We import household appliances and supply two discount chains, which reopen our prices every year. They want one low robot that sweeps, vacuums and damp-wipes hard floors in a single pass.

1. Volume is 200,000 a year. Aim for 18 euros ex works, with room to come down at each price round.
2. It passes under furniture with 65 mm of clearance and between chair legs 360 mm apart. With everything fitted it is at most 400 mm long, and weighs at most 1.6 kg dry.
3. On tile, laminate and wood it clears crumbs, dust and hair from a path at least 270 mm wide, at 0.15 m/s or more.
4. It holds 0.4 litre of dust and 0.2 kg of water. One filling keeps the wiping damp for a whole run. The owner empties and fills it without tools.
5. It is rated 7.4 V and 12 W and runs 1.2 hours on a charge. It recharges overnight from an ordinary 5 V USB-C charger, which we don't supply.
6. It turns away when it touches furniture ahead or at its front corners. It starts from one button, or from our stock infrared remote.
7. It takes a hand leaning on its top with 50 N.
8. It must pass IEC 60335-2-2. A blocked drive must not overheat.
9. The owner can change the battery and worn parts with a screwdriver.
10. The maker is a general appliance works with plastics moulding, a press shop, a toolroom, machining, printing and assembly lines. Within a day's drive are suppliers of castings, springs, wire and turned parts, rubber, textiles, converted sheet, plating, circuit boards, motors and cells.

The designer's answer:

**What 65 mm and 18 euros leave room for**

The furniture gap sets the height and the price sets the number of mechanisms. I put the deck at 48.5 mm, the top at 51.5 and the button, the highest point, at 56.6. That leaves 8.4 mm under the furniture. The body is a disc of 320 mm, so 40 mm remain between the chair legs.

A driven roller brush in the mouth is the usual choice. A 35 mm roller with its tunnel would reach up to about 39 mm and leave only 10 under the deck, just where the dust bin should lie, and it adds a motor and a gearbox. The brief asks only for hard floors, so I use a plain suction slot and two side brushes that feed it. Carpet is given up.

Wheels on the body's diameter would let the disc turn within its own outline, but they would cut into the bin, which is 236 mm across at its widest. I move them 61.5 mm back. The price is that the front rim swings on a radius of 160 + 61.5 = 221.5 mm, so in a tight corner the robot must back out before it turns.

The order from the front is caster and circuit board, bin, fan between the wheels, then battery. The water tank hangs on behind and brings the length to 160 + 194 = 354 mm.

**Getting the dirt in**

Each brush turns 75.5 mm off the centre line and reaches 75 mm, so together they sweep 301 mm and almost meet in the middle. They counter-rotate, so both front tips sweep inward. Their nylon tufts are bought, and sit in drilled holes in a polypropylene hub that one screw holds.

The fan is the tall item. A 370 can motor is 30.8 mm long. With 6.3 mm blades and a 6 mm duct stacked above it, that makes 43 mm, and there are only 39 between base floor and lid. So the impeller is a bell that comes down over the motor's upper half. At 13,000 rpm its 55 mm rim runs at 37.4 m/s, which gives an ideal ceiling of 1.2 × 37.4² = 1.7 kPa. With backward-curved blades and losses I expect about 0.65 kPa at 4 L/s. Through 7 cm² of mouth that is some 6 m/s. A brushless fan would pull harder, but the price rules it out.

Air goes through slot, flap, bin, pleated filter, duct and impeller, and leaves downward through eleven slots. The bin is clear ABS, so the owner sees how full it is as soon as the lid is open. Its plan of about 157 cm² by 33 mm, less filter, inlet and finger grips, leaves about 0.45 litre. Die-cut foam seals its inlet and outlet.

**Rolling on its own cloths**

One cloth lies under the belly and one under the tank. The wheels are unsprung: sprung arms would add parts on both sides, and the cloths' pile can take up small unevenness. I expect the cloths to bear with up to 4 N together. At a friction of 0.5 they drag with 2 N.

Each wheel is rated 0.04 N m, which at a radius of 22.5 mm is 1.8 N, or 3.6 N for both. The peak is twice that. A worm drive would be compact, but it wastes more than half of a 1.1 W motor. Four spur stages of 3:1 give 81:1. From 7,000 rpm the wheel turns at 86 rpm, or 0.20 m/s. At 0.04 N m that is 0.36 W, so with 90 % per stage the motor gives 0.55 W.

The hardest tooth carries 0.08 / 0.009 = 8.9 N. On 3 mm of face at module 0.5, with a form factor of 0.3, that is 20 MPa, which acetal stands at a peak, as it yields at about 65.

The price decides the rest of the gearing. The brush drives use the same pinion and cluster gear, with a 60-tooth output wheel for 45:1 and 156 rpm. Eighteen gears thus need four shapes. One wheel unit serves both sides, turned half round. A brush is rated 0.02 N m with 0.05 at peak, which puts only 3.3 N on its output teeth.

If the hand leans just outboard of one wheel, that wheel carries up to 67 N, with all the weight of the full robot. It stands 6 mm outboard of the middle of its bush, so the 3 mm steel axle sees 67 × 6 / 2.65 = 152 MPa. Even soft low-carbon steel yields only at about 180. The axle runs in sintered bronze bushes.

**Water without a pump**

A pump and valve would cost a motor and a driver. Instead, three felt wicks under 3 mm holes feed the tank's cloth. I aim at 2.5 ml a minute, so 195 ml last 78 minutes. The tank is two smoky ABS mouldings, welded ultrasonically. Two hooks enter the rear wall, and two tongues of its floor click into the belly. Each tongue is 18 mm long, 1.7 thick and bends 1.5, a strain of 3 × 1.7 × 1.5 / (2 × 18²) = 1.2 %.

**Shells, touch and current**

At this volume the housing is injection moulded, with 2.2 mm walls that keep the mass down. Polypropylene is cheaper, but shrinks about three times as much as ABS, and over 320 mm the seams would show it. ABS also welds and takes plating for the button. Most walls have 1° of draft. The ring round the button is dark polycarbonate, which passes the remote's infrared down a light pipe to the board.

The bumper covers the front 158°, moves 3.5 mm against two springs, and presses two lever microswitches. A hit from the side yaws it in its slots.

Two 18650 cells in series give 7.4 V × 2.6 Ah = 19.2 Wh at 95 g. Motors and electronics draw 1.65 A, or 12.2 W. Cells of 2 Ah would cost less, but last only 14.8 / 12.2 = 1.21 hours, with nothing left for ageing. A bought boost charger behind a USB-C socket gives 0.7 A, so charging takes 2.6 / 0.7 = 3.7 hours plus the tail. All peaks together are 2.95 A. The controller limits each group and switches off a stalled one after half a second. It also ends each run at 1.2 hours: left to empty new cells, the robot would wipe dry for the last sixteen minutes. Self-resetting fuses stand behind it, and a rocker cuts the drives.

The long leads run round the bin in slotted ribs that the deck closes. Battery, rocker and charger plugs each fit one socket only. No lead crosses a moving joint.

**Building and opening it**

Caster and rocker go into the base from below. Nearly everything else drops in from above: charger, closed gearboxes, fan unit, bumper switches, board. The upper shell follows, with six screws from below, then the bumper, battery, brushes and cloths. The fan's motor and impeller come out as one piece. For the owner, the bin lifts out under the lid, the tank pulls off backward, and one screw frees the battery door or a brush.

**Against the brief**

- Price: not costed, so neither the 18 euros nor room below them is shown. Parts, moulds and labour have to be added up before release, with the changes below. The shared gears, common wheel unit, slot without a roller, brushed fan, unsprung wheels and wicks serve it.
- Height 56.6, width 320, length 354 mm: met.
- Mass: 1.4 kg dry by estimate, met.
- Path: 301 mm, met. The cloths wipe only the middle 197 mm of it.
- Pick-up: to be tested. Suction is modest.
- Speed: 0.20 m/s at 7.4 V, met. With the cells nearly empty, at 6 V, it falls to about 0.16 in proportion, a thin margin, and a loaded motor loses more than that. So 0.15 isn't shown there: it has to be worked out from the motor's curve, and a faster winding chosen if it falls short. Grip on wet tile is to be tested.
- Dust: about 0.45 litre of room, met by volume. How far it fills before the flap or filter chokes is to be tested.
- Water: about 0.195 litre to the brim, so 0.2 kg is just missed. The tank's rear wall must go back 2 mm: 19.6 × 4.2 × 0.2 cm = 16 ml more, at a length of 356 mm. The curves of wall and bulge have to be drawn anew for that, so that the shell still closes. The wicks' flow is to be tested. They feed only the tank's cloth; the belly's wipes dry unless the owner wets it first.
- Emptying and filling without tools: met.
- Rating: 7.4 V met; 12.2 W is a shade over 12, by 0.2 / 12 = 2 %. IEC 60335-1 allows 20 % on ratings up to 25 W, so this is met too.
- Run time: 19.2 / 12.2 = 1.6 hours on paper, with new cells. A run of 1.2 hours takes 14.6 Wh, so the cells can lose almost a quarter of their charge with age. To be tested.
- Overnight charging and button: met. The remote's range through the light pipe is to be tested.
- Touch: met straight ahead, where the 3.5 mm stroke swings both switch levers by about 18 of their 20 degrees. At the front corners the bumper has to yaw in its slots, and whether that always closes a switch is to be tested. At 0.2 m/s the full robot carries 0.035 J and the springs absorb 0.007, so the bumper reaches its stop in a head-on hit.
- Hand load: the axle holds; gear cases, caster and shells are to be tested.
- IEC 60335-2-2 and stalled drives: to be tested. If the brush motors' shared transistor fails closed, only the 2.5 A main fuse is left, too coarse for motors that run on 0.1 A each. They need a smaller fuse of their own.
- Battery and brushes by screwdriver: met. Wheel units and fan also come out with screws alone, but only once the bumper and the upper shell are off.

Two more weak spots remain. Without a valve the tank goes on seeping when the robot is parked, so it must come off after a run. If that is forgotten, someone can slip on the puddle, so safe parking is missed: a valve must shut the tank's vent whenever the wheels stop, and how to drive it has to be worked out. And there are no drop sensors, so stairs have to be blocked. A robot that falls downstairs can hit someone, so safety near stairs is missed too: infrared drop sensors at the front edge must stop the wheels, at some cost in parts. The side brushes sweep under both front corners, so where the sensors get a clear view of the floor has to be worked out and tried.

The larger tank, the brush fuse, the valve and the drop sensors aren't in the model that follows. All four hold up its release.

design.py (build123d, millimetres) builds the pieces and their assembly, and ends with product, the parts list, where each made piece names the folder of its shop programs. Its other words: bodies: what moves as one, the first standing still; joins: how the copies of a body hold; joints: a tree, each at 0 in the pose drawn; stops: copies that meet at the end of a range; couples: gears, screws, belts and cables; followers: pushed along until they touch; rolls: how it runs on the floor; springs: their two ends; cables: drawn only; order: each copy with the way it comes from, and how far; show: about six seconds of the product at work; along: threaded on before the wire is fixed; bends: pressed aside as the other moves; limbs: a latch, tab or flap that bends as part of its piece; carries: the load of its use; yearly: how many are made in a year; spec: the ratings, loads, sizes and flows of such a product; drives: what moves each axis; tools: tool points with their payload. Part 1 of 3:

FILE: design.py
"""Slim round sweeping, vacuuming and mopping robot. +y is forward, the floor is z = 0."""

import functools
import math

from build123d import *


ADD, CUT, KEEP = Mode.ADD, Mode.SUBTRACT, Mode.INTERSECT
SIDES = (1, -1)  # right, left
FAR = 220  # beyond every piece
DRAFT, RIB_DRAFT, SHUT_DRAFT = 1, 0.5, 3  # walls; ribs; edges along which the mould's halves shut on each other
WALL, THIN = 2.2, 1.6  # shells; inner housings
PLAY, COVE = 0.2, 0.8  # running fits; inside corners of mouldings

# Body
BODY_R, CORE_R, STEP_Y = 160, 154, 23  # the rear wall steps in behind the bumper
BELLY_Z, FLAT_R, CHAMFER = 8, 140.5, 21
FLOOR_Z = BELLY_Z + WALL
ROOT_Z = BELLY_Z + 1  # where bosses and ribs start inside the floor
SPLIT_Z, DECK_Z, TOP_Z = 17, 48.5, 51.5
CEILING_Z = DECK_Z - 2
RIM_IN_R, RIM_TOP_R, RIM_EDGE = 150, 153, 2.5
NOTCH_W = 41
GROOVE_Z, GROOVE_RAMP, GRIP_R = 44.5, (-135, -80), 137.5  # the groove deepens toward the notch, which runs on under the lid
PILLARS = [(s * x, y) for x, y in ((69, 118.5), (134.5, 1), (82.5, -108)) for s in SIDES]
PILLAR_BORE, PILLAR_D, PILLAR_Z = 8, 11.6, 35  # height

# Tapping screws: diameters, then pilot, clearance and boss by diameter
TINY, SMALL, MEDIUM, LARGE = 2, 2.2, 2.6, 2.9
PILOT = {TINY: 1.6, SMALL: 1.75, MEDIUM: 2.05, LARGE: 2.3}
CLEAR = {TINY: 2.1, SMALL: 2.4, MEDIUM: 2.9, LARGE: 3.2}
BOSS = {TINY: 4.6, SMALL: 5, MEDIUM: 5.8, LARGE: 6.4}

# Top
DISC_R, SEAM_Y, SEAM_GAP = 143.5, 75.5, 0.8
PLATE_Z = TOP_Z - 2
BUTTON_AT, BUTTON_R, BUTTON_Z, BUTTON_TRAVEL = (0, 85), 19.5, 56.6, 0.5
BEZEL_R, BEZEL_TOP_R, BEZEL_Z, SHOULDER_Z = 25, 21, 56, 52.5
LEG_ANGLES, LEG_W, LEG_CATCH_Z, BARB = (90, 210, 330), 6, 42, 0.7
BARB_Z = LEG_CATCH_Z - PLAY  # the barbs have room to click in
STEM_D, CAP_T, OVERTRAVEL = 3, 1.8, 0.3  # ribs on the stem land this far past the switch's click
SKIRT_GAP = 2  # lets the cap rock on its flange when it is pressed at the rim
BUTTON_SPRING = (7, 0.5, BUTTON_Z - CAP_T - DECK_Z)  # outside, wire, fitted length
PINHOLE_AT, PINHOLE_D = (0, 119), 1.2
PIPE_ANGLE, PIPE_R, PIPE_SIZE, RECEIVER_H, BUZZER_AT = 45, 23, (2.8, 5), 5, (11.5, 115)  # light pipe over the remote's receiver
HINGE_X, HINGE_W = 69.5, 22
HINGE_Y, HINGE_Z, PIVOT_D, PIVOT_L, NECK_T, ARM_BACK, LID_OPEN = 86, 46.8, 5, 3, 3.4, 0.9, 94
NECK_R = HINGE_Y - SEAM_Y + SEAM_GAP / 2
HINGES = [(s * HINGE_X, HINGE_Y) for s in SIDES]
STOP_POST = (16.5, 80)  # a screw on each side of a hinge takes the open lid's thrust
PANEL_POSTS = [(s * x, y) for x, y in ((HINGE_X - STOP_POST[0], STOP_POST[1]), (HINGE_X + STOP_POST[0], STOP_POST[1]), (36, 128)) for s in SIDES]
PANEL_POST_Z = 43.5
CATCH_AT, CATCH_Z, CATCH_MAGNET = (0, -130), 47.5, (8, 2)

# Bumper
BUMPER_END_Y, BUMP = 31, 3.5
STRIP_Z, STRIP_T, STRIP_IN_R = SPLIT_Z + 0.1, 2, 147
BUMPER_Z = STRIP_Z + STRIP_T
LUG_R, LUG_ANGLES = 154, (19, 64.5, 115.5, 161)
LUG_Z, LUG_TOP_Z, LUG_SEAT_Z = 21.6, 28, 20.2
SPRING_X, SPRING_Y, SPRING_D, SPRING_WIRE, SPRING_L = 24, 120, 5.5, 0.4, 16
SWITCH_X, SWITCH_Y, SWITCH_SIZE = 47, 119, (12.8, 6.5, 5.8)  # KW10 microswitch
SWITCH_HOLES, LEVER_PIVOT, LEVER_L, LEVER_REST, FINGER_R = [(-3.25, -1.5), (3.25, -1.5)], (-5.2, 4.2), 14, 24, 2
SWITCH_TAGS = (-5, 0, 5)  # common, normally open, normally closed
STRIP_MID_Z = STRIP_Z + STRIP_T / 2

# Underside
MOUTH_Y, MOUTH_L, MOUTH_HALF, LIP_Z = 44.5, 15, (37, 33), 4.5
CLOTH_Y, CLOTH_SIZE, HEM_W, HEM_T = -12.5, (176, 65), 3.5, 3
TAPE_SIZE, TAPE_T, BACK_T, SPONGE_T = (150, 38), 1, 0.5, 5  # the cloth clings to the belly, and a sponge in it swells its middle down to the floor
BACK_Z = BELLY_Z - TAPE_T - BACK_T
CLOTH_T, SPONGE_SIZE = BACK_Z - SPONGE_T, (146, 36)
GRILLE_Y, GRILLE_SIZE, GRILLE_SLOTS, SLOT_PITCH, SLOT_SIZE = -67, (80, 22), 11, 6.4, (2.8, 17)
ROCKER_AT, ROCKER_RECESS, ROCKER_Z = (-97, -12.5), (16.5, 23), 11
ROCKER_CUTOUT, ROCKER_TAGS = (12.9, 19.2), (0, -7)  # KCD1 rocker switch
DOOR_HALF, DOOR_Y, DOOR_T, DOOR_SCREW_AT, DOOR_VENT_AT = 42, -93.5, 1.6, (0, -146), (0, -133.5)
DOOR_EARS = (45, -150.5)  # the door steps out at the rim
DOOR_SLIDE, DOOR_SEAT_Z, DOOR_NOTCH_W, TONGUE_X, TONGUE_W = 3, 13.5, 6, 37.5, 6
LEDGE_Z = BELLY_Z + DOOR_T + PLAY + 2
BAY, BAY_Z = (-35.5, 35.5, -141, -102.4), 30.2
PACK_SIZE = (69, 37.4, 18.6)  # two 18650 cells
PACK_Y, PACK_TOP_Z = (BAY[2] + BAY[3]) / 2, BELLY_Z + DOOR_T + PACK_SIZE[2]
NICHE_AT, NICHE_SIZE, NICHE_Z, PAD_X = (-22, PACK_Y), (22, 35), 40.6, 12  # the pack unplugs inside its bay
NICHE_WINDOW, INLINE_SIZE, INLINE_L = (11, 6), (10.5, 5.6), (15, 6)  # JST SM wire-to-wire pair: section; receptacle and the plug's grip
JAW_Z, JAW_W = NICHE_Z - INLINE_SIZE[1] + 0.3, 8.6
CHARGER_ANGLE, CHARGER_R, CHARGER_W, CHARGER_HOLES = 190, (136, 157), 17, [(139.5, 5.5), (139.5, -5.5)]
USB_SIZE, CHARGER_T = (8.9, 3.2), 1.2  # USB-C receptacle
LEAD_D, LOOM_Z = 1.2, 35.2  # the leads lie in pairs, one pair over the other
COMBS = [(56, 61.1, -19), (80, 52.9, -19), (120.9, 36.6, -50), (124.5, 12, -90), (122, -16, -100), (112.3, -45, -90), (112.3, -78, -90), (90, -99, -180)]  # slotted ribs: x, y, the leads' heading
COMB_SIZE, COMB_SLOT = (1.9, 6.8), 2.2

# Gears and motors
MODULE, PINION, WHEEL, BRUSH_WHEEL, SHIFT, BACKLASH = 0.5, 12, 36, 60, 0.3, 0.1
WHEEL_FACE, PINION_FACE, PIN_D = 3, 4, 2
LAYER = WHEEL_FACE + 0.5
CLUSTER_L = WHEEL_FACE + PINION_FACE
CENTRES = MODULE * (PINION + WHEEL) / 2
MOTOR_D, MOTOR_BOSS_D, MOTOR_HOLES, SHAFT_D, SHAFT_L = 24.4, 6.4, [(0, 8.5), (0, -8.5)], 2, 9  # 300 and 310 can motors
LONG_CAN, SHORT_CAN, ARMATURE_D, TAG_X, TAG_H = 18.4, 12.3, 17, 9, 1.8
FAN_CAN, FAN_SHAFT_L = 30.8, 5.2  # 370 can motor
LONG_PIN, SHORT_PIN, PIN_ROOM = 18, 14, 0.6  # ISO 2338 pins may be 0.5 over their length

# Wheel units: z runs outward along the axle from the inner face of the gear cover, y is up
WHEEL_X, WHEEL_Y, TYRE_R, TYRE_W, TREAD_BLOCKS, TREAD_DEPTH = 98, -61.5, 22.5, 14, 22, 1.2
WHEEL_OPENING = (18, 41)
FENDER_Z, FENDER_GAPS, WELL_WALL_X, CURB_Z = 37.2, (13, 23), 107.8, 13.5  # case, base and deck close a well round each wheel
HUB_R, HUB_KEYS, AXLE_D, AXLE_L, AXLE_START = 18.5, 6, 3, 35, -2.5
WAIST_D, WAIST_Z = 4, (2.3, 16.5)  # the axle's middle carries the gear and keeps the inner bush in
SEAT_D, SEAT_Z = 2.6, 26.5  # the wheel's seat is stepped down, so that its knurl passes the bush
BUSH_D, BUSH_L, BUSH_Z = 5, 3, (-1, 20.5)  # sintered bushes in cover and case
UNIT_X, CASE_DEPTH, CASE = 70, 17, (-28.5, 28.5, -11.9, 23.5)
TRAIN_ANGLES, FIRST_LAYER = (0, 100, 180, 198), 2.5  # from the axle to the motor
CASE_SCREWS, CASE_DOWELS = [(-24.8, 19.8), (-24.8, -8.2), (24.8, 6.5)], [(24.8, 19.8), (24.8, -8.2)]
EAR_X, EAR_Y, EAR_Z, EAR_T, EAR_W = 31.4, -4, WHEEL_X - UNIT_X, 3, 10  # in the wheel's own plane
WHEEL_RATIO = (WHEEL / PINION) ** 4

# Side brushes: x runs from the brush to its motor
BRUSH_X, BRUSH_Y, DISH_R = 75.5, 80, 28
BRUSH_HUB_R, SOCKET_W, SOCKET_WALL = 13, 5.8, 1.2
DISH_Z, HUB_TOP_Z, HUB_LOW_Z, HUB_SEAT_Z = 12, 9.3, 2.5, 4.6
TUFT_D, TUFT_DEPTH, TUFT_ROOT, TUFT_SLOPE, BRUSH_PARKED = 3.2, 7.5, (14.5, 0, 6.5), 7, 15
ARM_ANGLES, BRUSH_REACH = (0, 120, 240), 75  # the two brushes just meet on the centre line
STRANDS = (4, 2, 0.5, 0, 0.5, 2, 4)  # how far each falls short of the reach
TUFT_ROWS = [(23, 5.4, 1.8, 2), (40, 3.2, 1.5, 3), (58, 1.4, 1.2, 4), (BRUSH_REACH, 1, 1, 4.8)]  # from the hub's axis, height, half thickness, half width
SQUARE, SQUARE_Z, JOURNAL_D, GATE_ROOM = 4.6, (6.6, 10.5), 7, 0.6
BRUSH_UNIT_ANGLE, BRUSH_CASE_Z, BRUSH_COVER_Z, BRUSH_LAYER = 28, DISH_Z + WALL, 30.5, 17.9
BRUSH_TRAIN = [MODULE * (PINION + BRUSH_WHEEL) / 2 + k * CENTRES for k in range(3)]
BRUSH_CASE_R = (18, 13.5)
BRUSH_SCREWS, BRUSH_MOUNTS, FLANGE_T = [(-11.5, 16), (-11.5, -16)], [(31, 18.5), (31, -18.5)], 2
BRUSH_RATIO = (WHEEL / PINION) ** 2 * BRUSH_WHEEL / PINION

# Caster
CASTER_AT, WELL_D, FORK_D, TRAIL, ROLLER_R, ROLLER_L = (0, 87), 38, 35, 6.5, 6.5, 12
WELL_Z, CASTER_STEM_D, CASTER_STEM_Z, CASTER_PIN_L = 17, 5.5, 24, 18
CLIP_T, CLIP_GAP, CLIP_Z = 0.9, 1.1, 8.3  # a relief frees two spring lips at each end of the pin

# Fan
FAN_AT, IMPELLER_R, BLADES, EYE_R, EYE_GAP = (0, -66), 27.5, 11, 20, 0.3
SCROLL_R, SCROLL_OFFSET, SCROLL_ANGLE, SCROLL_Z = 34.25, 4.75, 40, 23.8
CARRIER_Z, CARRIER_DOWELS, CUP_T = SCROLL_Z + 1.5, [(34.2, -15.4), (-34.2, 15.4)], 1.2
FAN_EARS = [(s * 39.5, t * 17.5) for s in SIDES for t in SIDES]
FAN_MOTOR_Z, DISC_Z, SHROUD_Z, HOOD_Z, DUCT_Z = 42.3, 27.6, 35.2, 37.2, (38.7, 44.7)
THROAT_R, DOME_Z = EYE_R + 1.15 + EYE_GAP, PLATE_Z - 0.2
BLADE_ARC = ((EYE_R - 1, 0), (23.5, -13), (IMPELLER_R + 1, -24))  # radius, angle
WELD_H, WELD_W = 0.4, 0.6  # 60 degree energy directors on the blades and round the tank floor
DUCT_HALF, DUCT_MOUTH_Y, GASKET_WEB = 28, -32.3, 3
MOUTH_GASKET_T, MOUTH_SQUEEZE = 2, 0.55

# Dust bin
BIN_FRONT, BIN_BACK = 57, -30
BIN_HALF = [(48, BIN_FRONT, 12), (118, 33, 9), (118, 4, 7), (85, 4, 5), (85, BIN_BACK, 9)]
BIN_Z, BIN_TOP_Z, BIN_WALL, SKIRT_Z, WELL_PLAY = FLOOR_Z + 2, 46.8, 1.5, 16, 0.4
CHIMNEY, CHIMNEY_Z = (-34, 34, 38.5, 50.5), 27
FLAP_PEGS, FLAP_T = [(x, 52.7) for x in (-24, 0, 24)], 0.8
FILTER_SIZE, FILTER_Y, FRAME_W = (84, 31, 5), -22.5, 3
FILTER_TOP_Z = BIN_Z + BIN_WALL + FILTER_SIZE[1]
LATCH_SPOTS = [((s * x, y), turn) for x, y, turn in ((54, BIN_BACK, 270), (34, BIN_FRONT, 90)) for s in SIDES]  # on the wall, and the way out
LATCH_Z, LATCH_W, LATCH_OUT, LEDGE_OUT, BARB_W, BARB_RAMP = 37.5, 11, 2.8, 1, 5, 25

# Water tank
TANK_HALF, TANK_R, BULGE_R, BULGE_Y, BLEND_R = 99.5, 178, 54, -140, 22
TANK_FRONT_Y, TANK_Z, TANK_TOP_Z, TANK_WALL = -96, 2.5, 48, 1.3
TANK_SEAM_Z = TANK_Z + TANK_WALL
TANK_RIM_Z = TANK_SEAM_Z + WELD_H
TANK_STUDS, STUD_HOLE_D = [(s * 57, -78) for s in SIDES], 4
TANK_IN_R, TANK_PLAY, TANK_OFF = 142, 0.15, 100  # it slides on from behind
CATCH_W, CATCH_T, STUD_D, STUD_H, STUD_RAMP = 14, 1.7, 4.6, 1.5, 48  # two spring tongues click their studs into the belly's holes
CATCH_L = TANK_STUDS[0][1] - TANK_FRONT_Y
CATCH_BEND = round(math.degrees(math.asin((STUD_H + 0.3) / CATCH_L)))
HOOK_X, HOOK_W, HOOK_T, HOOK_R, HOOK_Z, HOOK_LEAD = 88, 8, 1.8, 153, SPLIT_Z + 0.05 + WELD_H, 0.9  # the hooks come down to the rim as the shell sinks in its weld
WICKS, WICK_D, WICK_Z, FEED_D = [(-62, -155), (0, -170), (62, -155)], 8, TANK_Z + 2.4, 3
VENT_X, VENT_D = 6, 1.2  # under the plug's strap
PLUG_AT, PLUG_D, STRAP_W, ANCHOR_X, ANCHOR_SIZE, NUB_SIZE = (-13, -173), 22.5, 9, 19, (6, 22.5), (3.2, 2.4)
SCOOP_X, SCOOP_TOP, SCOOP_FLOOR = -21, (14.5, 9.2), (7, 5)  # the finger's way under the plug's tab: half axes
FILL_D, ANCHOR_D, RECESS_Z = 13, 4, TANK_TOP_Z - 2
TANK_TABS = [(-60, -155.5), (0, -166), (60, -155.5)]

# Main board
BOARD, BOARD_Z, BOARD_T = (-45, 45, 63, 123), 29, 1.6
BOARD_TOP_Z = BOARD_Z + BOARD_T
BOARD_HOLES = [(s * 22, y) for y in (68, 108) for s in SIDES]
SOCKET_X, TACT_H, TACT_TRAVEL, LAMP_Z = 39, 7.3, 0.3, PLATE_Z - 0.5  # 12 x 12 tact switch; the lamp's tip under the pinhole
JST = {1.5: (3.5, 3, 4.5, 5.6), 2: (4.5, 3.9, 6, 8), 2.5: (5.75, 4.9, 7, 9.8)}  # ZH, PH and XH by pitch: width, length beyond the end pins, height, height with the plug
SOCKETS = {"right wheel": (SOCKET_X, 68), "fan": (SOCKET_X, 78), "right brush": (SOCKET_X, 88), "right bumper": (SOCKET_X, 118),
           "left wheel": (-SOCKET_X, 68), "left brush": (-SOCKET_X, 109), "left bumper": (-SOCKET_X, 118),
           "battery": (-SOCKET_X, 78), "rocker": (-SOCKET_X, 88.5), "charger": (-SOCKET_X, 99)}
MOTOR_PLUG, WHEEL_PLUG, SWITCH_PLUG = (2, 2), (1.5, 2), (2, 3)  # pitch, pins: no lead fits a socket of another kind
POWER_PLUGS = {"battery": (2.5, 3), "rocker": (2.5, 2), "charger": (2, 4)}
PLUGS = {name: {**POWER_PLUGS, "wheel": WHEEL_PLUG, "bumper": SWITCH_PLUG}.get(name.split()[-1], MOTOR_PLUG) for name in SOCKETS}


# ---------------------------------------------------------------- sketches and features

def polar(r, angle, at=(0, 0)):
    return at[0] + r * math.cos(math.radians(angle)), at[1] + r * math.sin(math.radians(angle))


def tan(angle):
    return math.tan(math.radians(angle))


def moved(points, place):
    return [tuple((place * Pos(*p)).position)[:2] for p in points]


def outline(*corners):
    """A polygon; a third number rounds that corner."""
    with BuildSketch() as sketch:
        Polygon(*[c[:2] for c in corners], align=None)
        for c in corners:
            if len(c) > 2:
                fillet(sketch.vertices().sort_by_distance(c[:2])[0], c[2])
    return sketch.sketch


def slab(x0, x1, y0, y1, r=0, grow=0):
    x0, x1, y0, y1 = min(x0, x1) - grow, max(x0, x1) + grow, min(y0, y1) - grow, max(y0, y1) + grow
    return blocks([((x0 + x1) / 2, (y0 + y1) / 2)], x1 - x0, y1 - y0, r and r + grow)


def blocks(spots, w, h, r=0):
    with BuildSketch() as sketch:
        with Locations(*spots):
            RectangleRounded(w, h, r) if r else Rectangle(w, h)
    return sketch.sketch


def discs(spots, d):
    with BuildSketch() as sketch:
        with Locations(*spots):
            Circle(d / 2)
    return sketch.sketch


def disc(d, at=(0, 0)):
    return discs([at], d)


def slots(spots, travel, d):
    """Round-ended slots that run from each spot along y."""
    with BuildSketch() as sketch:
        with Locations(*[(x, y + travel / 2) for x, y in spots]):
            SlotCenterToCenter(abs(travel), d, rotation=90)
    return sketch.sketch


def grown(shape, by):
    with BuildSketch() as sketch:
        add(shape)
        if by:
            offset(amount=by)
    return sketch.sketch


def prism(sketch, z0, z1, angle=DRAFT, r=0):
    """The sketch at z0, drawn to z1 and narrowing on the way by the draft angle; r rounds its edges at z1."""
    way, solids = math.copysign(1, z1 - z0), []
    for face in sketch.faces():
        with BuildPart() as one:
            extrude(Pos(0, 0, z0) * face, abs(z1 - z0), dir=(0, 0, way))
            if angle:
                draft([f for f in one.faces() if abs(f.normal_at().Z) < 0.5], Plane((0, 0, z0), z_dir=(0, 0, way)), angle)
            if r:
                fillet(one.edges().group_by(Axis.Z)[-1 if way > 0 else 0], r)
        solids.append(one.part.solid())
    return Part(solids)


def pad(sketch, z0, z1, angle=DRAFT, mode=ADD, r=0):
    add(prism(sketch, z0, z1, angle, r), mode=mode)


def pocket(sketch, z0, z1, angle=DRAFT, r=0):
    pad(sketch, z0, z1, angle, CUT, r)


def holes(spots, d, z0, z1, angle=0):
    pocket(discs(spots, d), z0, z1, angle)


def screw_bosses(spots, screw, root_z, top_z, floor_z):
    """Bosses cored for a tapping screw from their top down to floor_z."""
    pad(discs(spots, BOSS[screw]), root_z, top_z, RIB_DRAFT)
    holes(spots, PILOT[screw], top_z, floor_z, RIB_DRAFT)


def lathed(*corners):
    """A solid of revolution about z from (r, z) corners."""
    with BuildPart() as part:
        revolve(Plane.XZ * outline(*corners), Axis.Z)
    return part.part


def across(sketch, x0, x1):
    """A (y, z) sketch drawn along x."""
    with BuildPart() as part:
        extrude(Plane.YZ.offset(min(x0, x1)) * sketch, abs(x1 - x0), dir=(1, 0, 0))
    return part.part


def belly_z(r):
    return BELLY_Z + max(r - FLAT_R, 0) * tan(CHAMFER)


def below_belly(lift=0):
    """All that lies under the robot's chamfered underside, raised by lift."""
    return lathed((0, -5), (FAR, -5), (FAR, belly_z(FAR) + lift), (FLAT_R, BELLY_Z + lift), (0, BELLY_Z + lift))


def body_plan(rear_r, front_r, step_y):
    return (disc(2 * rear_r) & slab(-FAR, FAR, -FAR, step_y)) + disc(2 * front_r)


def bin_plan(grow=0):
    return grown(outline(*reversed(BIN_HALF), *[(-x, y, r) for x, y, r in BIN_HALF]), grow)


def scroll_plan(grow=0):
    """Two half turns of a volute, each ending at a cut-off."""
    half = Pos(-SCROLL_OFFSET, 0) * (disc(2 * (SCROLL_R + grow)) & slab(-FAR, FAR, -grow, FAR))
    return Rot(0, 0, SCROLL_ANGLE) * (half + Rot(0, 0, 180) * half)


def door_plan(grow=0):
    return slab(-DOOR_HALF, DOOR_HALF, -FAR, DOOR_Y, 3, grow) + slab(-DOOR_EARS[0], DOOR_EARS[0], -FAR, DOOR_EARS[1], 1, grow)


def mouth_plan(grow=0):
    (front, back), y0, y1 = MOUTH_HALF, MOUTH_Y - MOUTH_L / 2, MOUTH_Y + MOUTH_L / 2
    return grown(outline((-back, y0, 3), (back, y0, 3), (front, y1, 3), (-front, y1, 3)), grow)


def hook_lanes(grow=0):
    return blocks([(s * HOOK_X, -FAR / 2) for s in SIDES], HOOK_W + 2 * grow, FAR)


def gear_plan(teeth, shift):
    """20 degree involute teeth, the first centred on +x."""
    pitch, pressure = MODULE * teeth / 2, math.radians(20)
    base, root, tip = pitch * math.cos(pressure), pitch - MODULE * (1.25 - shift), pitch + MODULE * (1 + shift)
    involute = lambda a: math.tan(a) - a
    thick = MODULE * (math.pi / 2 + 2 * shift * math.tan(pressure)) - BACKLASH / 2
    half = lambda r: math.degrees(thick / (2 * pitch) + involute(pressure) - involute(math.acos(min(base / r, 1))))
    foot = max(base, root)
    flank, step = [foot, 0.6 * foot + 0.4 * tip, tip], 360 / teeth
    with BuildLine() as tooth:
        for way in SIDES:
            ThreePointArc(*[polar(r, way * half(r)) for r in flank])
            if root < foot:
                Line(polar(root, way * half(foot)), polar(foot, way * half(foot)))
        Line(polar(tip, -half(tip)), polar(tip, half(tip)))
        Line(polar(root, half(foot)), polar(root, step - half(foot)))
    return Sketch([Face(Wire([edge.rotate(Axis.Z, k * step) for k in range(teeth) for edge in tooth.edges()]))])


# ---------------------------------------------------------------- places

RECEIVER_AT = polar(PIPE_R, PIPE_ANGLE, BUTTON_AT)
LUGS = [polar(LUG_R, a) for a in LUG_ANGLES]
BRUSHES = [(s * BRUSH_X, BRUSH_Y) for s in SIDES]
WHEEL_UNITS = [Plane((s * UNIT_X, WHEEL_Y, TYRE_R), x_dir=(0, s, 0), z_dir=(s, 0, 0)).location for s in SIDES]
BRUSH_UNITS = [Location((*at, 0), (0, 0, turn)) for at, turn in zip(BRUSHES, (-BRUSH_UNIT_ANGLE, 180 + BRUSH_UNIT_ANGLE))]
SWITCHES = [Location((s * SWITCH_X, SWITCH_Y, STRIP_MID_Z), (0, 90 - 90 * s, 0)) for s in SIDES]
CHARGER, FAN = Rot(0, 0, CHARGER_ANGLE), Pos(*FAN_AT)
TRAIN = functools.reduce(lambda spots, a: [*spots, polar(CENTRES, a, spots[-1])], TRAIN_ANGLES, [(0, 0)])  # axle, three clusters, motor
WHEEL_MOTOR = Location((*TRAIN[-1], -THIN), (0, 0, TRAIN_ANGLES[-1]))
WHEEL_MOUNTS = [(s * (UNIT_X + EAR_Z), WHEEL_Y + t * EAR_X) for s in SIDES for t in SIDES]
SWITCH_MOUNTS = [p for place in SWITCHES for p in moved(SWITCH_HOLES, place)]
BRUSH_POSTS = [p for place in BRUSH_UNITS for p in moved(BRUSH_MOUNTS, place)]
TONGUES = [(s * TONGUE_X, DOOR_Y) for s in SIDES]
LATCHES = [Location((*at, 0), (0, 0, turn)) for at, turn in LATCH_SPOTS]
JAWS = [Location((NICHE_AT[0] + s * INLINE_SIZE[0] / 2, NICHE_AT[1], 0), (0, 0, 90 - 90 * s)) for s in SIDES]
COMB_PLACES = [Location((s * x, y, 0), (0, 0, s * turn)) for x, y, turn in COMBS for s in SIDES]


# ---------------------------------------------------------------- housing

def comb():
    """A rib across the leads' way. Its slot pinches them in pairs, and the deck closes it."""
    top = CEILING_Z - 0.3
    with BuildPart() as rib:
        pad(blocks([(0, 0)], *COMB_SIZE), ROOT_Z, top, RIB_DRAFT)
        pad(blocks([(0, 0)], 6, COMB_SLOT), LOOM_Z - LEAD_D / 2, top, -RIB_DRAFT, CUT)
        pocket(blocks([(0, 0)], 6, COMB_SLOT + 1.4), top, top - 1.5, 25)
    return rib.part


def wheel_well():
    """The right wheel's outer wall, and a curb that sends splashes back out through the wheel's opening."""
    half, inner = CASE[1] + 0.4, UNIT_X - THIN
    with BuildPart() as well:
        pad(slab(inner, WELL_WALL_X + 1, -half - THIN, half + THIN) - slab(inner, FAR, -half, half), ROOT_Z, CURB_Z, RIB_DRAFT)
        pad(slab(WELL_WALL_X, WELL_WALL_X + 2, -half - THIN, half + THIN), ROOT_Z, CEILING_Z - 1.2, RIB_DRAFT)
        pad(slab(inner, UNIT_X, -half - 1, half + 1), ROOT_Z, TYRE_R + CASE[2], 0)
    return well.part


def spring_ramp():
    """It squeezes a bumper spring from its free length into its seat as the strip comes down."""
    low, high = STRIP_MID_Z + 4, BOARD_Z - 1.5
    with BuildPart() as ramp:
        pad(slab(-0.95, 0.95, -4.7, -0.1), ROOT_Z, high, RIB_DRAFT)
        add(across(outline((0, low), (-3.8, high), (0, high)), -2, 2), mode=CUT)
    return ramp.part


def jaw_window(low_z, grow=0):
    """The opening over a jaw's barb, which keeps it free of undercuts."""
    top = NICHE_Z + THIN
    return prism(slab(-1.9, 2, -JAW_W / 2, JAW_W / 2, grow=grow), top, low_z, SHUT_DRAFT) & prism(slab(-5, 0.2, -6, 6, grow=grow), top, low_z, RIB_DRAFT)


def pack_jaw():
    """Its barb reaches 0.4 under the connector, and slopes both ways."""
    side = outline((0.2 - THIN * tan(RIB_DRAFT), NICHE_Z), (1.5, NICHE_Z), (1.3, JAW_Z - 2.2), (0.3, JAW_Z - 2.2), (-0.4, JAW_Z - 0.8), (-0.4, JAW_Z - 0.5), (0.1, JAW_Z))
    with BuildPart() as jaw:
        extrude(Plane.XZ * side, 5, both=True)
        pad(slab(-5, 5, -JAW_W / 2, JAW_W / 2), NICHE_Z + THIN, JAW_Z - 3, SHUT_DRAFT, KEEP)
    return jaw.part


def lug_notches():
    """Notches round the bumper's screws, which flare toward the rim."""
    flare = 3
    rim = disc(2 * (CORE_R + 0.7 - flare)) - slots(LUGS, -BUMP, 9 + 2 * flare)
    return slots(LUGS, -BUMP, 22) - grown(rim, flare)


def make_base():
    lip_r = BODY_R - WALL - PLAY
    with BuildPart() as room:
        pad(body_plan(lip_r - 1.5, CORE_R - WALL, STEP_Y - WALL) - slots(LUGS, -BUMP, 13), SPLIT_Z, BELLY_Z, 2)
        add(below_belly(WALL), mode=CUT)
    with BuildPart() as ledge:
        pad(door_plan(2) & disc(2 * (lip_r - 1)), BELLY_Z, SPLIT_Z, 0)
        add(below_belly(LEDGE_Z - BELLY_Z), mode=KEEP)
    with BuildPart() as rebate:
        pad(door_plan(PLAY), BELLY_Z - 1, SPLIT_Z + 1, 0)
        add(below_belly(DOOR_T + PLAY), mode=KEEP)
    with BuildPart() as base:
        # Dished tray and the lip that locates the upper shell
        pad(body_plan(BODY_R, CORE_R, STEP_Y), SPLIT_Z, BELLY_Z - 1, 2)
        add(room.part, mode=CUT)
        lip = (disc(2 * lip_r) - disc(2 * lip_r - 3)) & slab(-FAR, FAR, -FAR, STEP_Y - 4)
        pad(lip - door_plan(3) - hook_lanes(1) - CHARGER * slab(0, FAR, -CHARGER_W / 2, CHARGER_W / 2, grow=1), SPLIT_Z, SPLIT_Z + 2, 0)
        # Humps over the recesses of the underside
        add(ledge.part)
        pad(slab(*BAY, 2, 1.8), ROOT_Z, BAY_Z + 1.8, r=2)
        pad(blocks([NICHE_AT], *[v + 2 * THIN for v in NICHE_SIZE], 3.6), BAY_Z + 1, NICHE_Z + THIN)
        pad(slots([DOOR_SCREW_AT], -DOOR_SLIDE, 13.4), ROOT_Z, DOOR_SEAT_Z + 1.5 + THIN)
        pad(discs(PILLARS, PILLAR_D), ROOT_Z, PILLAR_Z + 1.5)
        pad(disc(WELL_D + 4, CASTER_AT), ROOT_Z, WELL_Z + 2)
        pad(disc(CASTER_STEM_D + 4, CASTER_AT), WELL_Z, CASTER_STEM_Z - PLAY)
        pad(blocks([ROCKER_AT], *[v + 3.6 for v in ROCKER_RECESS], 2), ROOT_Z, ROCKER_Z + THIN)
        pad(blocks([(0, GRILLE_Y)], *[v + 3 for v in GRILLE_SIZE], 3), ROOT_Z, FLOOR_Z + 0.8, 0)
        add([Pos(*at) * lathed((0, ROOT_Z), (DISH_R + 2, ROOT_Z), (DISH_R + 2, FLOOR_Z - 0.4), (DISH_R - 8, BRUSH_CASE_Z, 20), (0, BRUSH_CASE_Z)) for at in BRUSHES])
        # Fan scroll, with a notch for the motor's lead
        pad(FAN * (scroll_plan(THIN) - scroll_plan()), ROOT_Z, SCROLL_Z, RIB_DRAFT)
        pad(FAN * (blocks([(0.93 * x, 0.93 * y) for x, y in FAN_EARS if x * y > 0], 6, 5) - scroll_plan(0.5)), ROOT_Z, SCROLL_Z, RIB_DRAFT)
        pocket(FAN * slab(SCROLL_R - 3, SCROLL_R + 8, -1.2, 1.2), SCROLL_Z, SCROLL_Z - 8)
        # Seats of the bumper springs, mouth gasket and tank studs; wheel wells; combs for the leads
        for s in SIDES:
            seat = slab(-SPRING_D / 2, SPRING_D / 2, 0, 7, grow=0.3)
            pad(Pos(s * SPRING_X, SPRING_Y + 0.3) * (slab(-SPRING_D / 2 - 1.8, SPRING_D / 2 + 1.8, -1.9, 7) - seat), ROOT_Z, STRIP_MID_Z + 4, RIB_DRAFT)
            pad(slab(s * SPRING_X - 0.7, s * SPRING_X + 0.7, SPRING_Y - 1, SPRING_Y + 7), ROOT_Z, STRIP_MID_Z - SPRING_D / 2 - 0.1, RIB_DRAFT)
        add([Pos(s * SPRING_X, SPRING_Y) * spring_ramp() for s in SIDES])
        pad(slab(*CHIMNEY, 2, GASKET_WEB), ROOT_Z, BIN_Z + MOUTH_SQUEEZE - MOUTH_GASKET_T, 0)
        pad(discs(TANK_STUDS, STUD_HOLE_D + 3), ROOT_Z, FLOOR_Z + 2, 0)
        add([Location((0, WHEEL_Y, 0), (0, 0, turn)) * wheel_well() for turn in (0, 180)])
        rib = comb()
        add([place * rib for place in COMB_PLACES])
        # Screw bosses
        screw_bosses(BOARD_HOLES, MEDIUM, ROOT_Z, BOARD_Z, FLOOR_Z + 2)
        screw_bosses(BRUSH_POSTS, MEDIUM, ROOT_Z, BRUSH_COVER_Z - FLANGE_T, FLOOR_Z + 2)
        screw_bosses(moved(FAN_EARS, FAN), MEDIUM, ROOT_Z, SCROLL_Z, FLOOR_Z + 1)
        screw_bosses(WHEEL_MOUNTS, MEDIUM, ROOT_Z, TYRE_R + EAR_Y, FLOOR_Z)
        screw_bosses(SWITCH_MOUNTS, TINY, ROOT_Z, STRIP_MID_Z - SWITCH_SIZE[2] / 2, FLOOR_Z - 0.5)
        screw_bosses(moved(CHARGER_HOLES, CHARGER), SMALL, ROOT_Z, SPLIT_Z, FLOOR_Z)
        pad(slots([DOOR_SCREW_AT], 2, BOSS[LARGE]), DOOR_SEAT_Z + 1.5, DOOR_SEAT_Z + 12, RIB_DRAFT)
        # Chamfered underside, the ribs that carry the bin, suction lip
        add(below_belly(), mode=CUT)
        pad(blocks([(x, -7.5) for x in (-66, -22, 22, 66)], 1.4, 40), ROOT_Z, BIN_Z, 0)
        pad(blocks([(s * x, y) for x, y in ((100, 20), (46, 46)) for s in SIDES], 1.4, 14), ROOT_Z, BIN_Z, 0)
        pad(mouth_plan(), BELLY_Z, LIP_Z, 20)
        pocket(mouth_plan(-2.2), BIN_Z - 1, LIP_Z, 2)
        # Recesses and openings
        add(rebate.part, mode=CUT)
        pocket(door_plan(PLAY) - disc(2 * (lip_r - 1.5)), BELLY_Z, SPLIT_Z + 1, 0)
        pocket(slab(*BAY, 2), BELLY_Z, BAY_Z, r=COVE)
        # The recess for the door's boss opens into the bay
        pocket(slots([DOOR_SCREW_AT], -DOOR_SLIDE, 10.2) + blocks([(0, BAY[2])], DOOR_NOTCH_W, 4), BELLY_Z, DOOR_SEAT_Z + 1.5)
        holes([DOOR_SCREW_AT], PILOT[LARGE], DOOR_SEAT_Z + 1.5, DOOR_SEAT_Z + 13, RIB_DRAFT)
        pocket(blocks([NICHE_AT], *NICHE_SIZE, 2), BAY_Z - 1, NICHE_Z)
        # Two barbed jaws keep the pack's connector; its lead's other plug passes through the window
        add([place * pack_jaw() for place in JAWS])
        add([place * jaw_window(NICHE_Z) for place in JAWS], mode=CUT)
        pocket(blocks([(NICHE_AT[0], NICHE_AT[1] + (NICHE_SIZE[1] - NICHE_WINDOW[1]) / 2 - 0.5)], *NICHE_WINDOW, 1), NICHE_Z - 1, NICHE_Z + 3, 0)
        pocket(blocks([(x, y - DOOR_SLIDE + 0.1) for x, y in TONGUES], TONGUE_W + 0.6, 2 * DOOR_SLIDE + 0.2), BELLY_Z + 1, LEDGE_Z + 1, 0)
        pocket(lug_notches(), BELLY_Z, SPLIT_Z + 1, 2)
        holes(PILLARS, PILLAR_BORE, BELLY_Z, PILLAR_Z - 2, DRAFT)
        holes(PILLARS, CLEAR[LARGE], PILLAR_Z - 3, PILLAR_Z + 1)
        holes(PILLARS, BOSS[LARGE] + 0.4, PILLAR_Z + 1.5, PILLAR_Z, 5)
        holes([CASTER_AT], WELL_D, BELLY_Z, WELL_Z, DRAFT)
        holes([CASTER_AT], CASTER_STEM_D + 0.35, WELL_Z, CASTER_STEM_Z, RIB_DRAFT)
        add([Pos(*at) * lathed((0, BELLY_Z - 0.4), (DISH_R + 1, BELLY_Z - 0.4), (DISH_R - 9, DISH_Z, 20), (0, DISH_Z)) for at in BRUSHES], mode=CUT)
        holes(BRUSHES, JOURNAL_D + 1, DISH_Z - 1, BRUSH_CASE_Z + 1)
        pocket(blocks([(s * WHEEL_X, WHEEL_Y) for s in SIDES], *WHEEL_OPENING, 2.5), BELLY_Z - 1, FLOOR_Z + 1, 0)
        pocket(blocks([ROCKER_AT], *ROCKER_RECESS, 0.8), BELLY_Z, ROCKER_Z)
        pocket(blocks([ROCKER_AT], *ROCKER_CUTOUT), ROCKER_Z - 1, ROCKER_Z + 3, 0)
        pocket(blocks([(0, GRILLE_Y)], *GRILLE_SIZE, 2), BELLY_Z, BELLY_Z + 1, 10)
        grille = [((k - (GRILLE_SLOTS - 1) / 2) * SLOT_PITCH, GRILLE_Y) for k in range(GRILLE_SLOTS)]
        pocket(blocks(grille, *SLOT_SIZE, 1.3), BELLY_Z, FLOOR_Z + 1, 0)
        holes([FAN_AT], 7.4, FLOOR_Z + 1, FAN_MOTOR_Z - FAN_CAN - 1.2)
        holes(TANK_STUDS, STUD_HOLE_D, BELLY_Z, FLOOR_Z + 0.6)
        holes(TANK_STUDS, STUD_HOLE_D + 1.2, BELLY_Z, BELLY_Z + 0.7, 45)
    return base.part


def shell_hem():
    """The (y, z) line of the upper shell's lower edge: it steps up over the bumper strip and its lugs, clear of a yawed bumper."""
    over_strip, over_lugs = BUMPER_Z + 0.3, LUG_TOP_Z + 0.3
    return outline((-FAR, 0), (FAR, 0), (FAR, over_lugs), (40, over_lugs), (37, over_strip), (STEP_Y + 1.2, over_strip), (STEP_Y + 0.7, SPLIT_Z), (-FAR, SPLIT_Z))


def usb_notch():
    return prism(CHARGER * slab(CORE_R, FAR, -USB_SIZE[0] / 2, USB_SIZE[0] / 2, grow=0.5), SPLIT_Z - 1, SPLIT_Z + CHARGER_T + USB_SIZE[1] + 0.3, SHUT_DRAFT)


def hook_windows():
    return prism(hook_lanes(0.5) & slab(-FAR, FAR, -FAR, -120), SPLIT_Z - 1, HOOK_Z + HOOK_T + 0.3, SHUT_DRAFT)


def finger_room(wall=0):
    """The deepening groove and the finger notch; with wall, the shell's skin under them too."""
    (low_y, high_y), floor = GROOVE_RAMP, GROOVE_Z - wall
    with BuildPart() as groove:
        pad(disc(2 * (RIM_IN_R + wall)) - disc(2 * (DISC_R + 0.2 - wall)), DECK_Z, floor - 1, 3)
        add(across(outline((-FAR, floor), (low_y, floor), (high_y, DECK_Z - wall), (high_y, TOP_Z), (-FAR, TOP_Z)), -FAR, FAR), mode=KEEP)
    with BuildPart() as notch:
        pad(slab(-NOTCH_W / 2, NOTCH_W / 2, -FAR, -GRIP_R, 3, wall), TOP_Z + 1, floor - 4, 3)
        add(lathed((0, 0), (FAR, 0), (FAR, floor - 12), (RIM_IN_R + 0.5, floor), (0, floor)), mode=CUT)
    return [groove.part, notch.part]


def duct_bay():
    return slab(-DUCT_HALF - 5, DUCT_HALF + 5, DUCT_MOUTH_Y - 2.4, BIN_BACK + 1)


def neck_slots(grow=0):
    return blocks([(x, y - NECK_R / 2) for x, y in HINGES], HINGE_W + 0.8 + 2 * grow, NECK_R + 2 * NECK_T + 1 + 2 * grow)


def well_plan(grow=0):
    return bin_plan(grow) + [place * slab(-2, LATCH_OUT, -LATCH_W / 2, LATCH_W / 2, 0.2, grow) for place in LATCHES]

def make_upper_shell():
    top_r, front_r = (r - (TOP_Z - SPLIT_Z) * tan(DRAFT) for r in (BODY_R, CORE_R))
    with BuildPart() as room:
        add(lathed((0, SPLIT_Z), (BODY_R - WALL, SPLIT_Z), (top_r - WALL, PLATE_Z, 0.5), (RIM_TOP_R + 0.8, PLATE_Z), (RIM_IN_R + 0.8, CEILING_Z), (0, CEILING_Z)))
        pad(slab(-FAR, FAR, -FAR, STEP_Y - WALL), SPLIT_Z, TOP_Z, DRAFT, KEEP)
        add(lathed((0, SPLIT_Z), (CORE_R - WALL, SPLIT_Z), (front_r - WALL, CEILING_Z, 0.6), (0, CEILING_Z)))
        add(finger_room(2), mode=CUT)
    with BuildPart() as shell:
        # Rear wall with its raised rim and finger notch; inner front wall; deck
        add(lathed((0, SPLIT_Z), (BODY_R, SPLIT_Z), (top_r, TOP_Z, RIM_EDGE), (RIM_TOP_R, TOP_Z, 1), (RIM_IN_R, DECK_Z), (0, DECK_Z)))
        pad(slab(-FAR, FAR, -FAR, STEP_Y), SPLIT_Z, TOP_Z, DRAFT, KEEP)
        add(lathed((0, SPLIT_Z), (CORE_R, SPLIT_Z), (front_r, DECK_Z, 1), (0, DECK_Z)))
        add([*finger_room(), room.part], mode=CUT)
        add([across(shell_hem(), -FAR, FAR), usb_notch(), hook_windows()], mode=CUT)
        # Bin well, open to the fan's duct
        pad(well_plan(WELL_PLAY + THIN), CEILING_Z, SKIRT_Z)
        pad(well_plan(WELL_PLAY + THIN + COVE), CEILING_Z, CEILING_Z - COVE - 0.1, 45)
        pocket(well_plan(WELL_PLAY), DECK_Z, SKIRT_Z - 1)
        pocket(duct_bay(), SKIRT_Z - 1, DECK_Z + 1, RIB_DRAFT)
        holes([FAN_AT], 2 * (THROAT_R + THIN + 0.5), CEILING_Z, DECK_Z)
        screw_bosses(PILLARS, LARGE, CEILING_Z, PILLAR_Z, CEILING_Z)
        # Ribs back up the gear cases when the robot lands on a wheel
        pad(blocks([(s * (UNIT_X + CASE_DEPTH), WHEEL_Y) for s in SIDES], 1.2, 48), CEILING_Z, TYRE_R + CASE[3] - 0.2, 0)
        # Hinge slots and pivot cradles
        pad(blocks(HINGES, HINGE_W + 2 * PIVOT_L + 4, PIVOT_D + 6), CEILING_Z, HINGE_Z - PIVOT_D / 2 - 1.7)
        cradle = slots([(HINGE_Y, HINGE_Z)], 4, PIVOT_D + PLAY)
        add([across(cradle, x - HINGE_W / 2 - PIVOT_L - 0.3, x + HINGE_W / 2 + PIVOT_L + 0.3) for x, _ in HINGES], mode=CUT)
        pocket(neck_slots(), DECK_Z, HINGE_Z - PIVOT_D)
        # Cups for the front panel's posts and for the lid's magnet
        pad(discs(PANEL_POSTS, BOSS[SMALL] + 3), CEILING_Z, PANEL_POST_Z - 1.5)
        holes(PANEL_POSTS, BOSS[SMALL] + 0.5, DECK_Z, PANEL_POST_Z, DRAFT)
        holes(PANEL_POSTS, CLEAR[SMALL], DECK_Z, PANEL_POST_Z - 2)
        magnet_z = CATCH_Z - 0.3 - CATCH_MAGNET[1]
        pad(disc(CATCH_MAGNET[0] + 4, CATCH_AT), CEILING_Z, magnet_z - 1.4, 0)
        holes([CATCH_AT], CATCH_MAGNET[0] + 3.6, DECK_Z, CATCH_Z - 0.3)
        holes([CATCH_AT], CATCH_MAGNET[0] + 0.1, DECK_Z, magnet_z)
        # Button guide, catches for the bezel, holes for light pipe, lamp and buzzer
        pad(disc(STEM_D + 3.6, BUTTON_AT), CEILING_Z, CEILING_Z - 3)
        holes([BUTTON_AT], STEM_D + 0.4, CEILING_Z - 3, DECK_Z, RIB_DRAFT)
        for angle in LEG_ANGLES:
            leg = Pos(*BUTTON_AT) * Rot(0, 0, angle)
            pad(leg * (slab(0, FAR, -LEG_W / 2 - 1, LEG_W / 2 + 1) & (disc(2 * BEZEL_R + 4) - disc(2 * BEZEL_R + 0.5))), CEILING_Z, LEG_CATCH_Z, RIB_DRAFT)
            pocket(leg * (slab(BEZEL_R - 2.8, FAR, -LEG_W / 2 - 0.3, LEG_W / 2 + 0.3) & disc(2 * BEZEL_R + 0.5)), DECK_Z, CEILING_Z, 0)
        holes([RECEIVER_AT, PINHOLE_AT, BUZZER_AT], 6.6, DECK_Z, CEILING_Z)
    return shell.part


def top_plate(y0, y1):
    """A part of the top disc, with a skirt along its arc, cut out round the bezel."""
    with BuildPart() as plate:
        add(lathed((0, PLATE_Z), (DISC_R - THIN, PLATE_Z), (DISC_R - THIN, DECK_Z), (DISC_R, DECK_Z), (DISC_R, TOP_Z, 0.8), (0, TOP_Z)))
        pad(slab(-FAR, FAR, y0, y1) - disc(2 * BEZEL_R + 1.2, BUTTON_AT), DECK_Z, TOP_Z, 0, KEEP)
    return plate.part


def make_front_panel():
    edge = SEAM_Y + SEAM_GAP / 2
    with BuildPart() as panel:
        add(top_plate(edge, FAR))
        # The seam's edge is bevelled, and relieved where the swan necks swing past
        add(across(outline((edge - 1, TOP_Z - 1.6), (edge + 1.6, TOP_Z + 1), (edge - 1, TOP_Z + 1)), -FAR, FAR), mode=CUT)
        pocket(blocks([(x, edge) for x, _ in HINGES], HINGE_W + 0.8, 0.8), PLATE_Z, TOP_Z, 0)
        # The open lid's necks land on doublers, which run from screw to screw; the panel keeps the pivots down
        pad(blocks([(x, edge + 4.1) for x, _ in HINGES], 2 * STOP_POST[0] + 9, 7.4), PLATE_Z, DECK_Z + 0.05, 0)
        screw_bosses(PANEL_POSTS, SMALL, PLATE_Z, PANEL_POST_Z, PLATE_Z)
        holes([PINHOLE_AT], PINHOLE_D, TOP_Z, PLATE_Z)
    return panel.part


def neck_blank(x):
    """The drafted width of a swan-neck hinge."""
    return prism(slab(x - HINGE_W / 2, x + HINGE_W / 2, HINGE_Y - 20, HINGE_Y + 4), PLATE_Z, HINGE_Z - NECK_R - 4, SHUT_DRAFT)


def make_lid():
    pivot, outer, lean = (HINGE_Y, HINGE_Z), NECK_R + NECK_T, 20 * tan(DRAFT)
    back = HINGE_Y - ARM_BACK
    bowl = disc(2 * outer, pivot) & outline((0, 0), (back + NECK_T - lean, HINGE_Z - 20), (back + NECK_T, HINGE_Z), (0, HINGE_Z))
    hollow = disc(2 * NECK_R, pivot) & outline((0, 0), (back - lean, HINGE_Z - 20), (back, HINGE_Z), (0, HINGE_Z))
    neck = bowl - hollow + slab(HINGE_Y - outer, HINGE_Y - NECK_R, HINGE_Z, PLATE_Z) + (disc(PIVOT_D, pivot) & slab(back, FAR, HINGE_Z, FAR))
    doubler = outline((SEAM_Y - 25, PLATE_Z), (SEAM_Y - 6, DECK_Z + 0.1), (SEAM_Y - 1, DECK_Z + 0.1), (SEAM_Y - 1, PLATE_Z))
    with BuildPart() as lid:
        add(top_plate(-FAR, SEAM_Y - SEAM_GAP / 2))
        pocket(slab(-NOTCH_W / 2, NOTCH_W / 2, -FAR, -GRIP_R), DECK_Z, PLATE_Z, 0)
        ribs = blocks([(x, -30) for x in (-90, -30, 30, 90)], 1.2, 150) + blocks([(0, y) for y in (-105, -35, 45)], 181.2, 1.2)
        pad(ribs, PLATE_Z, DECK_Z + 0.1, 0)
        # Two pads hold the bin down on its gasket
        pad(blocks([(s * 15, MOUTH_Y - 5) for s in SIDES], 1.2, 6), PLATE_Z, BIN_TOP_Z + BIN_WALL + 0.1, 0)
        pad(disc(CATCH_MAGNET[0] + 2.8, CATCH_AT), PLATE_Z, CATCH_Z, 0)
        holes([CATCH_AT], CATCH_MAGNET[0] + 0.1, CATCH_Z, PLATE_Z)
        for x, _ in HINGES:
            add(across(neck, x - HINGE_W, x + HINGE_W) & neck_blank(x))
            add(across(doubler, x - 20, x + 20))
            add([across(disc(PIVOT_D, pivot), x + s * (HINGE_W / 2 - 0.4), x + s * (HINGE_W / 2 + PIVOT_L)) for s in SIDES])
    return lid.part


def bezel_r(z):
    return BEZEL_R + (TOP_Z - z) * tan(DRAFT)


def leg_blank(angle):
    """The drafted width of one of the bezel's legs."""
    return prism(Rot(0, 0, angle) * slab(10, FAR, -LEG_W / 2, LEG_W / 2), DECK_Z, BARB_Z - 3, SHUT_DRAFT)


def make_bezel():
    bore, inner, tip_z = BUTTON_R + 0.3, BEZEL_R - 2, BARB_Z - 2.5
    catch = bezel_r(BARB_Z)
    leg = lathed((inner + 0.7, DECK_Z), (bezel_r(DECK_Z), DECK_Z), (catch, BARB_Z), (catch + BARB, BARB_Z), (catch + BARB, BARB_Z - 0.6), (catch - 0.4, tip_z), (inner + 1, tip_z))
    with BuildPart() as bezel:
        add(lathed((inner, DECK_Z), (bezel_r(DECK_Z), DECK_Z), (BEZEL_R, TOP_Z), (BEZEL_TOP_R, BEZEL_Z, 0.5), (bore, BEZEL_Z), (bore + 0.1, SHOULDER_Z), (inner - 0.6, SHOULDER_Z, 0.5)))
        add([leg & leg_blank(angle) for angle in LEG_ANGLES])
        # The ring is frosted inside; a light pipe leads the remote's light from it down to the receiver
        pad(Rot(0, 0, PIPE_ANGLE) * blocks([(PIPE_R, 0)], *PIPE_SIZE, 0.5), SHOULDER_Z - 0.5, BOARD_TOP_Z + RECEIVER_H + 0.6, RIB_DRAFT)
        pad(Rot(0, 0, PIPE_ANGLE) * blocks([(PIPE_R - 0.4, 0)], PIPE_SIZE[0] - 0.8, PIPE_SIZE[1], 0.5), SHOULDER_Z, SHOULDER_Z - 0.5, 0)
    return bezel.part


def make_button():
    under, hem = BUTTON_Z - CAP_T, DECK_Z + SKIRT_GAP
    flange = SHOULDER_Z - 1.3
    with BuildPart() as button:
        add(lathed((0, BUTTON_Z), (BUTTON_R - 0.1, BUTTON_Z, 0.6), (BUTTON_R, SHOULDER_Z), (BUTTON_R + 1.6, SHOULDER_Z), (BUTTON_R + 1.6, flange),
                   (BUTTON_R, flange), (BUTTON_R - 0.1, hem), (BUTTON_R - 1.5, hem), (BUTTON_R - 1.7, under, 0.6), (0, under)))
        pad(disc(STEM_D + 0.1), under, BOARD_TOP_Z + TACT_H + BUTTON_TRAVEL - TACT_TRAVEL, RIB_DRAFT)
        # Four ribs centre the spring and spare the switch a heavy push
        pad(blocks([(0, 0)], 5.7, 1.2) + blocks([(0, 0)], 1.2, 5.7), under, DECK_Z + BUTTON_TRAVEL + OVERTRAVEL, RIB_DRAFT)
    return button.part


def ahead_of_gaps():
    return prism(slab(-FAR, FAR, BUMPER_END_Y, FAR), BUMPER_Z, TOP_Z + 1, SHUT_DRAFT)


def make_bumper():
    top_r, under = BODY_R - (TOP_Z - BUMPER_Z) * tan(DRAFT), TOP_Z - WALL
    with BuildPart() as bumper:
        add(lathed((BODY_R - 2, BUMPER_Z), (BODY_R, BUMPER_Z), (top_r, TOP_Z, RIM_EDGE), (RIM_IN_R + 0.5, TOP_Z), (RIM_IN_R, TOP_Z - 0.5), (RIM_IN_R, under + 0.5), (top_r - 2, under, 0.6)))
        add(ahead_of_gaps(), mode=KEEP)
        for angle in LUG_ANGLES:
            pad(Rot(0, 0, angle) * (disc(BOSS[SMALL], (LUG_R, 0)) + slab(LUG_R, BODY_R - 1.5, -1.2, 1.2)), LUG_TOP_Z, LUG_Z)
        holes(LUGS, PILOT[SMALL], LUG_Z, LUG_TOP_Z, RIB_DRAFT)
    return bumper.part


def finger_at():
    """Where the round tip of the right-hand finger lies on its switch lever."""
    x, y = polar(FINGER_R + 0.15, LEVER_REST + 90, polar(LEVER_L - 2.5, LEVER_REST, LEVER_PIVOT))
    return SWITCH_X + x, SWITCH_Y + y


def make_bumper_strip():
    guides, (fx, fy) = PILLARS[:2], finger_at()
    guide_d = PILLAR_D - 2 * (STRIP_Z - ROOT_Z) * tan(DRAFT) + 2 * PLAY
    shoulder = SPRING_Y + SPRING_L
    with BuildSketch() as plan:
        Circle(BODY_R)
        Circle(STRIP_IN_R, mode=CUT)
        add(slots(guides, 14, guide_d + 7))
        add(slots([(s * fx, fy) for s in SIDES], 12, 2 * FINGER_R))
        add(blocks([(s * SPRING_X, shoulder + 6) for s in SIDES], 10, 12))
        add(slots([(s * SPRING_X, shoulder) for s in SIDES], -6, 4.3))  # each spring is a light push fit on its tab
        add(slots([(x, y + PLAY) for x, y in guides], BUMP - 2 * PLAY, guide_d), mode=CUT)
        add(slab(-FAR, FAR, BUMPER_END_Y, FAR), mode=KEEP)
    with BuildPart() as strip:
        pad(plan.sketch, STRIP_Z, BUMPER_Z, 0)
        pad(discs(LUGS, 7.6), BUMPER_Z, LUG_Z, 3)
        holes(LUGS, 5.4, STRIP_Z, LUG_SEAT_Z, 3)
        holes(LUGS, CLEAR[SMALL], STRIP_Z, LUG_Z)
    return strip.part


def tongue_blank(x):
    """The drafted sides and tip of one of the door's tongues."""
    return prism(slab(x - TONGUE_W / 2, x + TONGUE_W / 2, DOOR_Y - 4, DOOR_Y + 2.8), BELLY_Z + 0.5, LEDGE_Z + 2, SHUT_DRAFT)


def make_battery_door():
    arrow = outline((-8, -95.5), (-8, -107), (-13, -107), (0, -119), (13, -107), (8, -107), (8, -95.5))
    hook_z = LEDGE_Z + 0.1
    tongue = outline((DOOR_Y - 2.4, BELLY_Z + 1), (DOOR_Y, BELLY_Z + 1), (DOOR_Y, hook_z), (DOOR_Y + 1.8, hook_z), (DOOR_Y + 2.8, hook_z + 0.6), (DOOR_Y + 2.8, hook_z + 1.5), (DOOR_Y - 2.3, hook_z + 1.5))
    with BuildPart() as door:
        pad(door_plan() & disc(2 * BODY_R - 0.4), BELLY_Z, SPLIT_Z - 0.1, 0)
        add(below_belly(DOOR_T), mode=KEEP)
        pad(disc(9.6, DOOR_SCREW_AT), BELLY_Z, DOOR_SEAT_Z + 1.5)
        add(below_belly(), mode=CUT)
        add([across(tongue, x - TONGUE_W, x + TONGUE_W) & tongue_blank(x) for x, _ in TONGUES])
        holes([DOOR_SCREW_AT], 7, BELLY_Z, DOOR_SEAT_Z, DRAFT)
        holes([DOOR_SCREW_AT], CLEAR[LARGE], BELLY_Z, SPLIT_Z)
        holes([DOOR_VENT_AT], 2.5, BELLY_Z, SPLIT_Z)
        # Thumb grip
        pocket(arrow - blocks([(0, -98.5), (0, -102), (0, -105.5)], 14, 1.2), BELLY_Z, BELLY_Z + 0.4, 0)
    return door.part


# ---------------------------------------------------------------- wheel units

def make_motor_pinion():
    with BuildPart() as pinion:
        pad(gear_plan(PINION, SHIFT), 0, PINION_FACE, 0)
        add(lathed((0, 0), (1.25, 0), (SHAFT_D / 2 - 0.02, 0.3), (SHAFT_D / 2 - 0.02, PINION_FACE), (0, PINION_FACE)), mode=CUT)
    return pinion.part


def make_cluster_gear():
    with BuildPart() as gear:
        pad(gear_plan(WHEEL, -SHIFT), 0, WHEEL_FACE, 0)
        pad(gear_plan(PINION, SHIFT), WHEEL_FACE, CLUSTER_L, 0)
        pocket(disc(13.4) - disc(5.4), 0, 1.2, 5)
        bore = PIN_D / 2 + 0.06
        add(lathed((0, 0), (bore + 0.3, 0), (bore, 0.3), (bore, CLUSTER_L - 0.3), (bore + 0.3, CLUSTER_L), (0, CLUSTER_L)), mode=CUT)
    return gear.part


def make_axle_gear():
    top, bore = WHEEL_FACE + 0.8, WAIST_D / 2 - 0.02
    with BuildPart() as gear:
        pad(gear_plan(WHEEL, -SHIFT), 0, WHEEL_FACE, 0)
        pad(disc(7), WHEEL_FACE, top, 0)
        pocket(disc(13.4) - disc(7), WHEEL_FACE, WHEEL_FACE - 1.2, 5)
        add(lathed((0, 0), (bore + 0.3, 0), (bore, 0.3), (bore, top), (0, top)), mode=CUT)
    return gear.part


def axle_profile():
    r, waist, seat, (z0, z1, z2) = AXLE_D / 2, WAIST_D / 2, SEAT_D / 2, (z - AXLE_START for z in (*WAIST_Z, SEAT_Z))
    return [(0, 0), (r - 0.3, 0), (r, 0.3), (r, z0), (waist, z0), (waist, z1 - 0.5), (r, z1), (r, z2), (seat, z2 + 0.5), (seat, AXLE_L - 0.3), (seat - 0.3, AXLE_L), (0, AXLE_L)]


def make_axle():
    with BuildPart() as axle:
        add(lathed(*axle_profile()))
    return axle.part


def cluster_z(k):
    """Where cluster k (1 next to the axle, 3 next to the motor) starts along its pin."""
    return FIRST_LAYER + (3 - k) * LAYER


def pin_z(k):
    """The floor of the cover's bore for that cluster's pin."""
    return (3 - k) * 0.75 - 0.6


def ear_holes(y0, y1):
    return Part([Solid.make_cylinder(CLEAR[MEDIUM] / 2, y1 - y0, Plane((s * EAR_X, y0, EAR_Z), z_dir=(0, 1, 0))) for s in SIDES])


def bush_seat(floor_z, shoulder_z):
    """A press seat with a lead-in, over a clearance hole for the axle."""
    clear, seat, mouth_z = AXLE_D / 2 + 0.5, BUSH_D / 2 - 0.03, shoulder_z + BUSH_L
    return lathed((0, floor_z), (clear - 0.05, floor_z), (clear, shoulder_z), (seat, shoulder_z), (seat, mouth_z - 0.3), (seat + 0.3, mouth_z), (0, mouth_z))
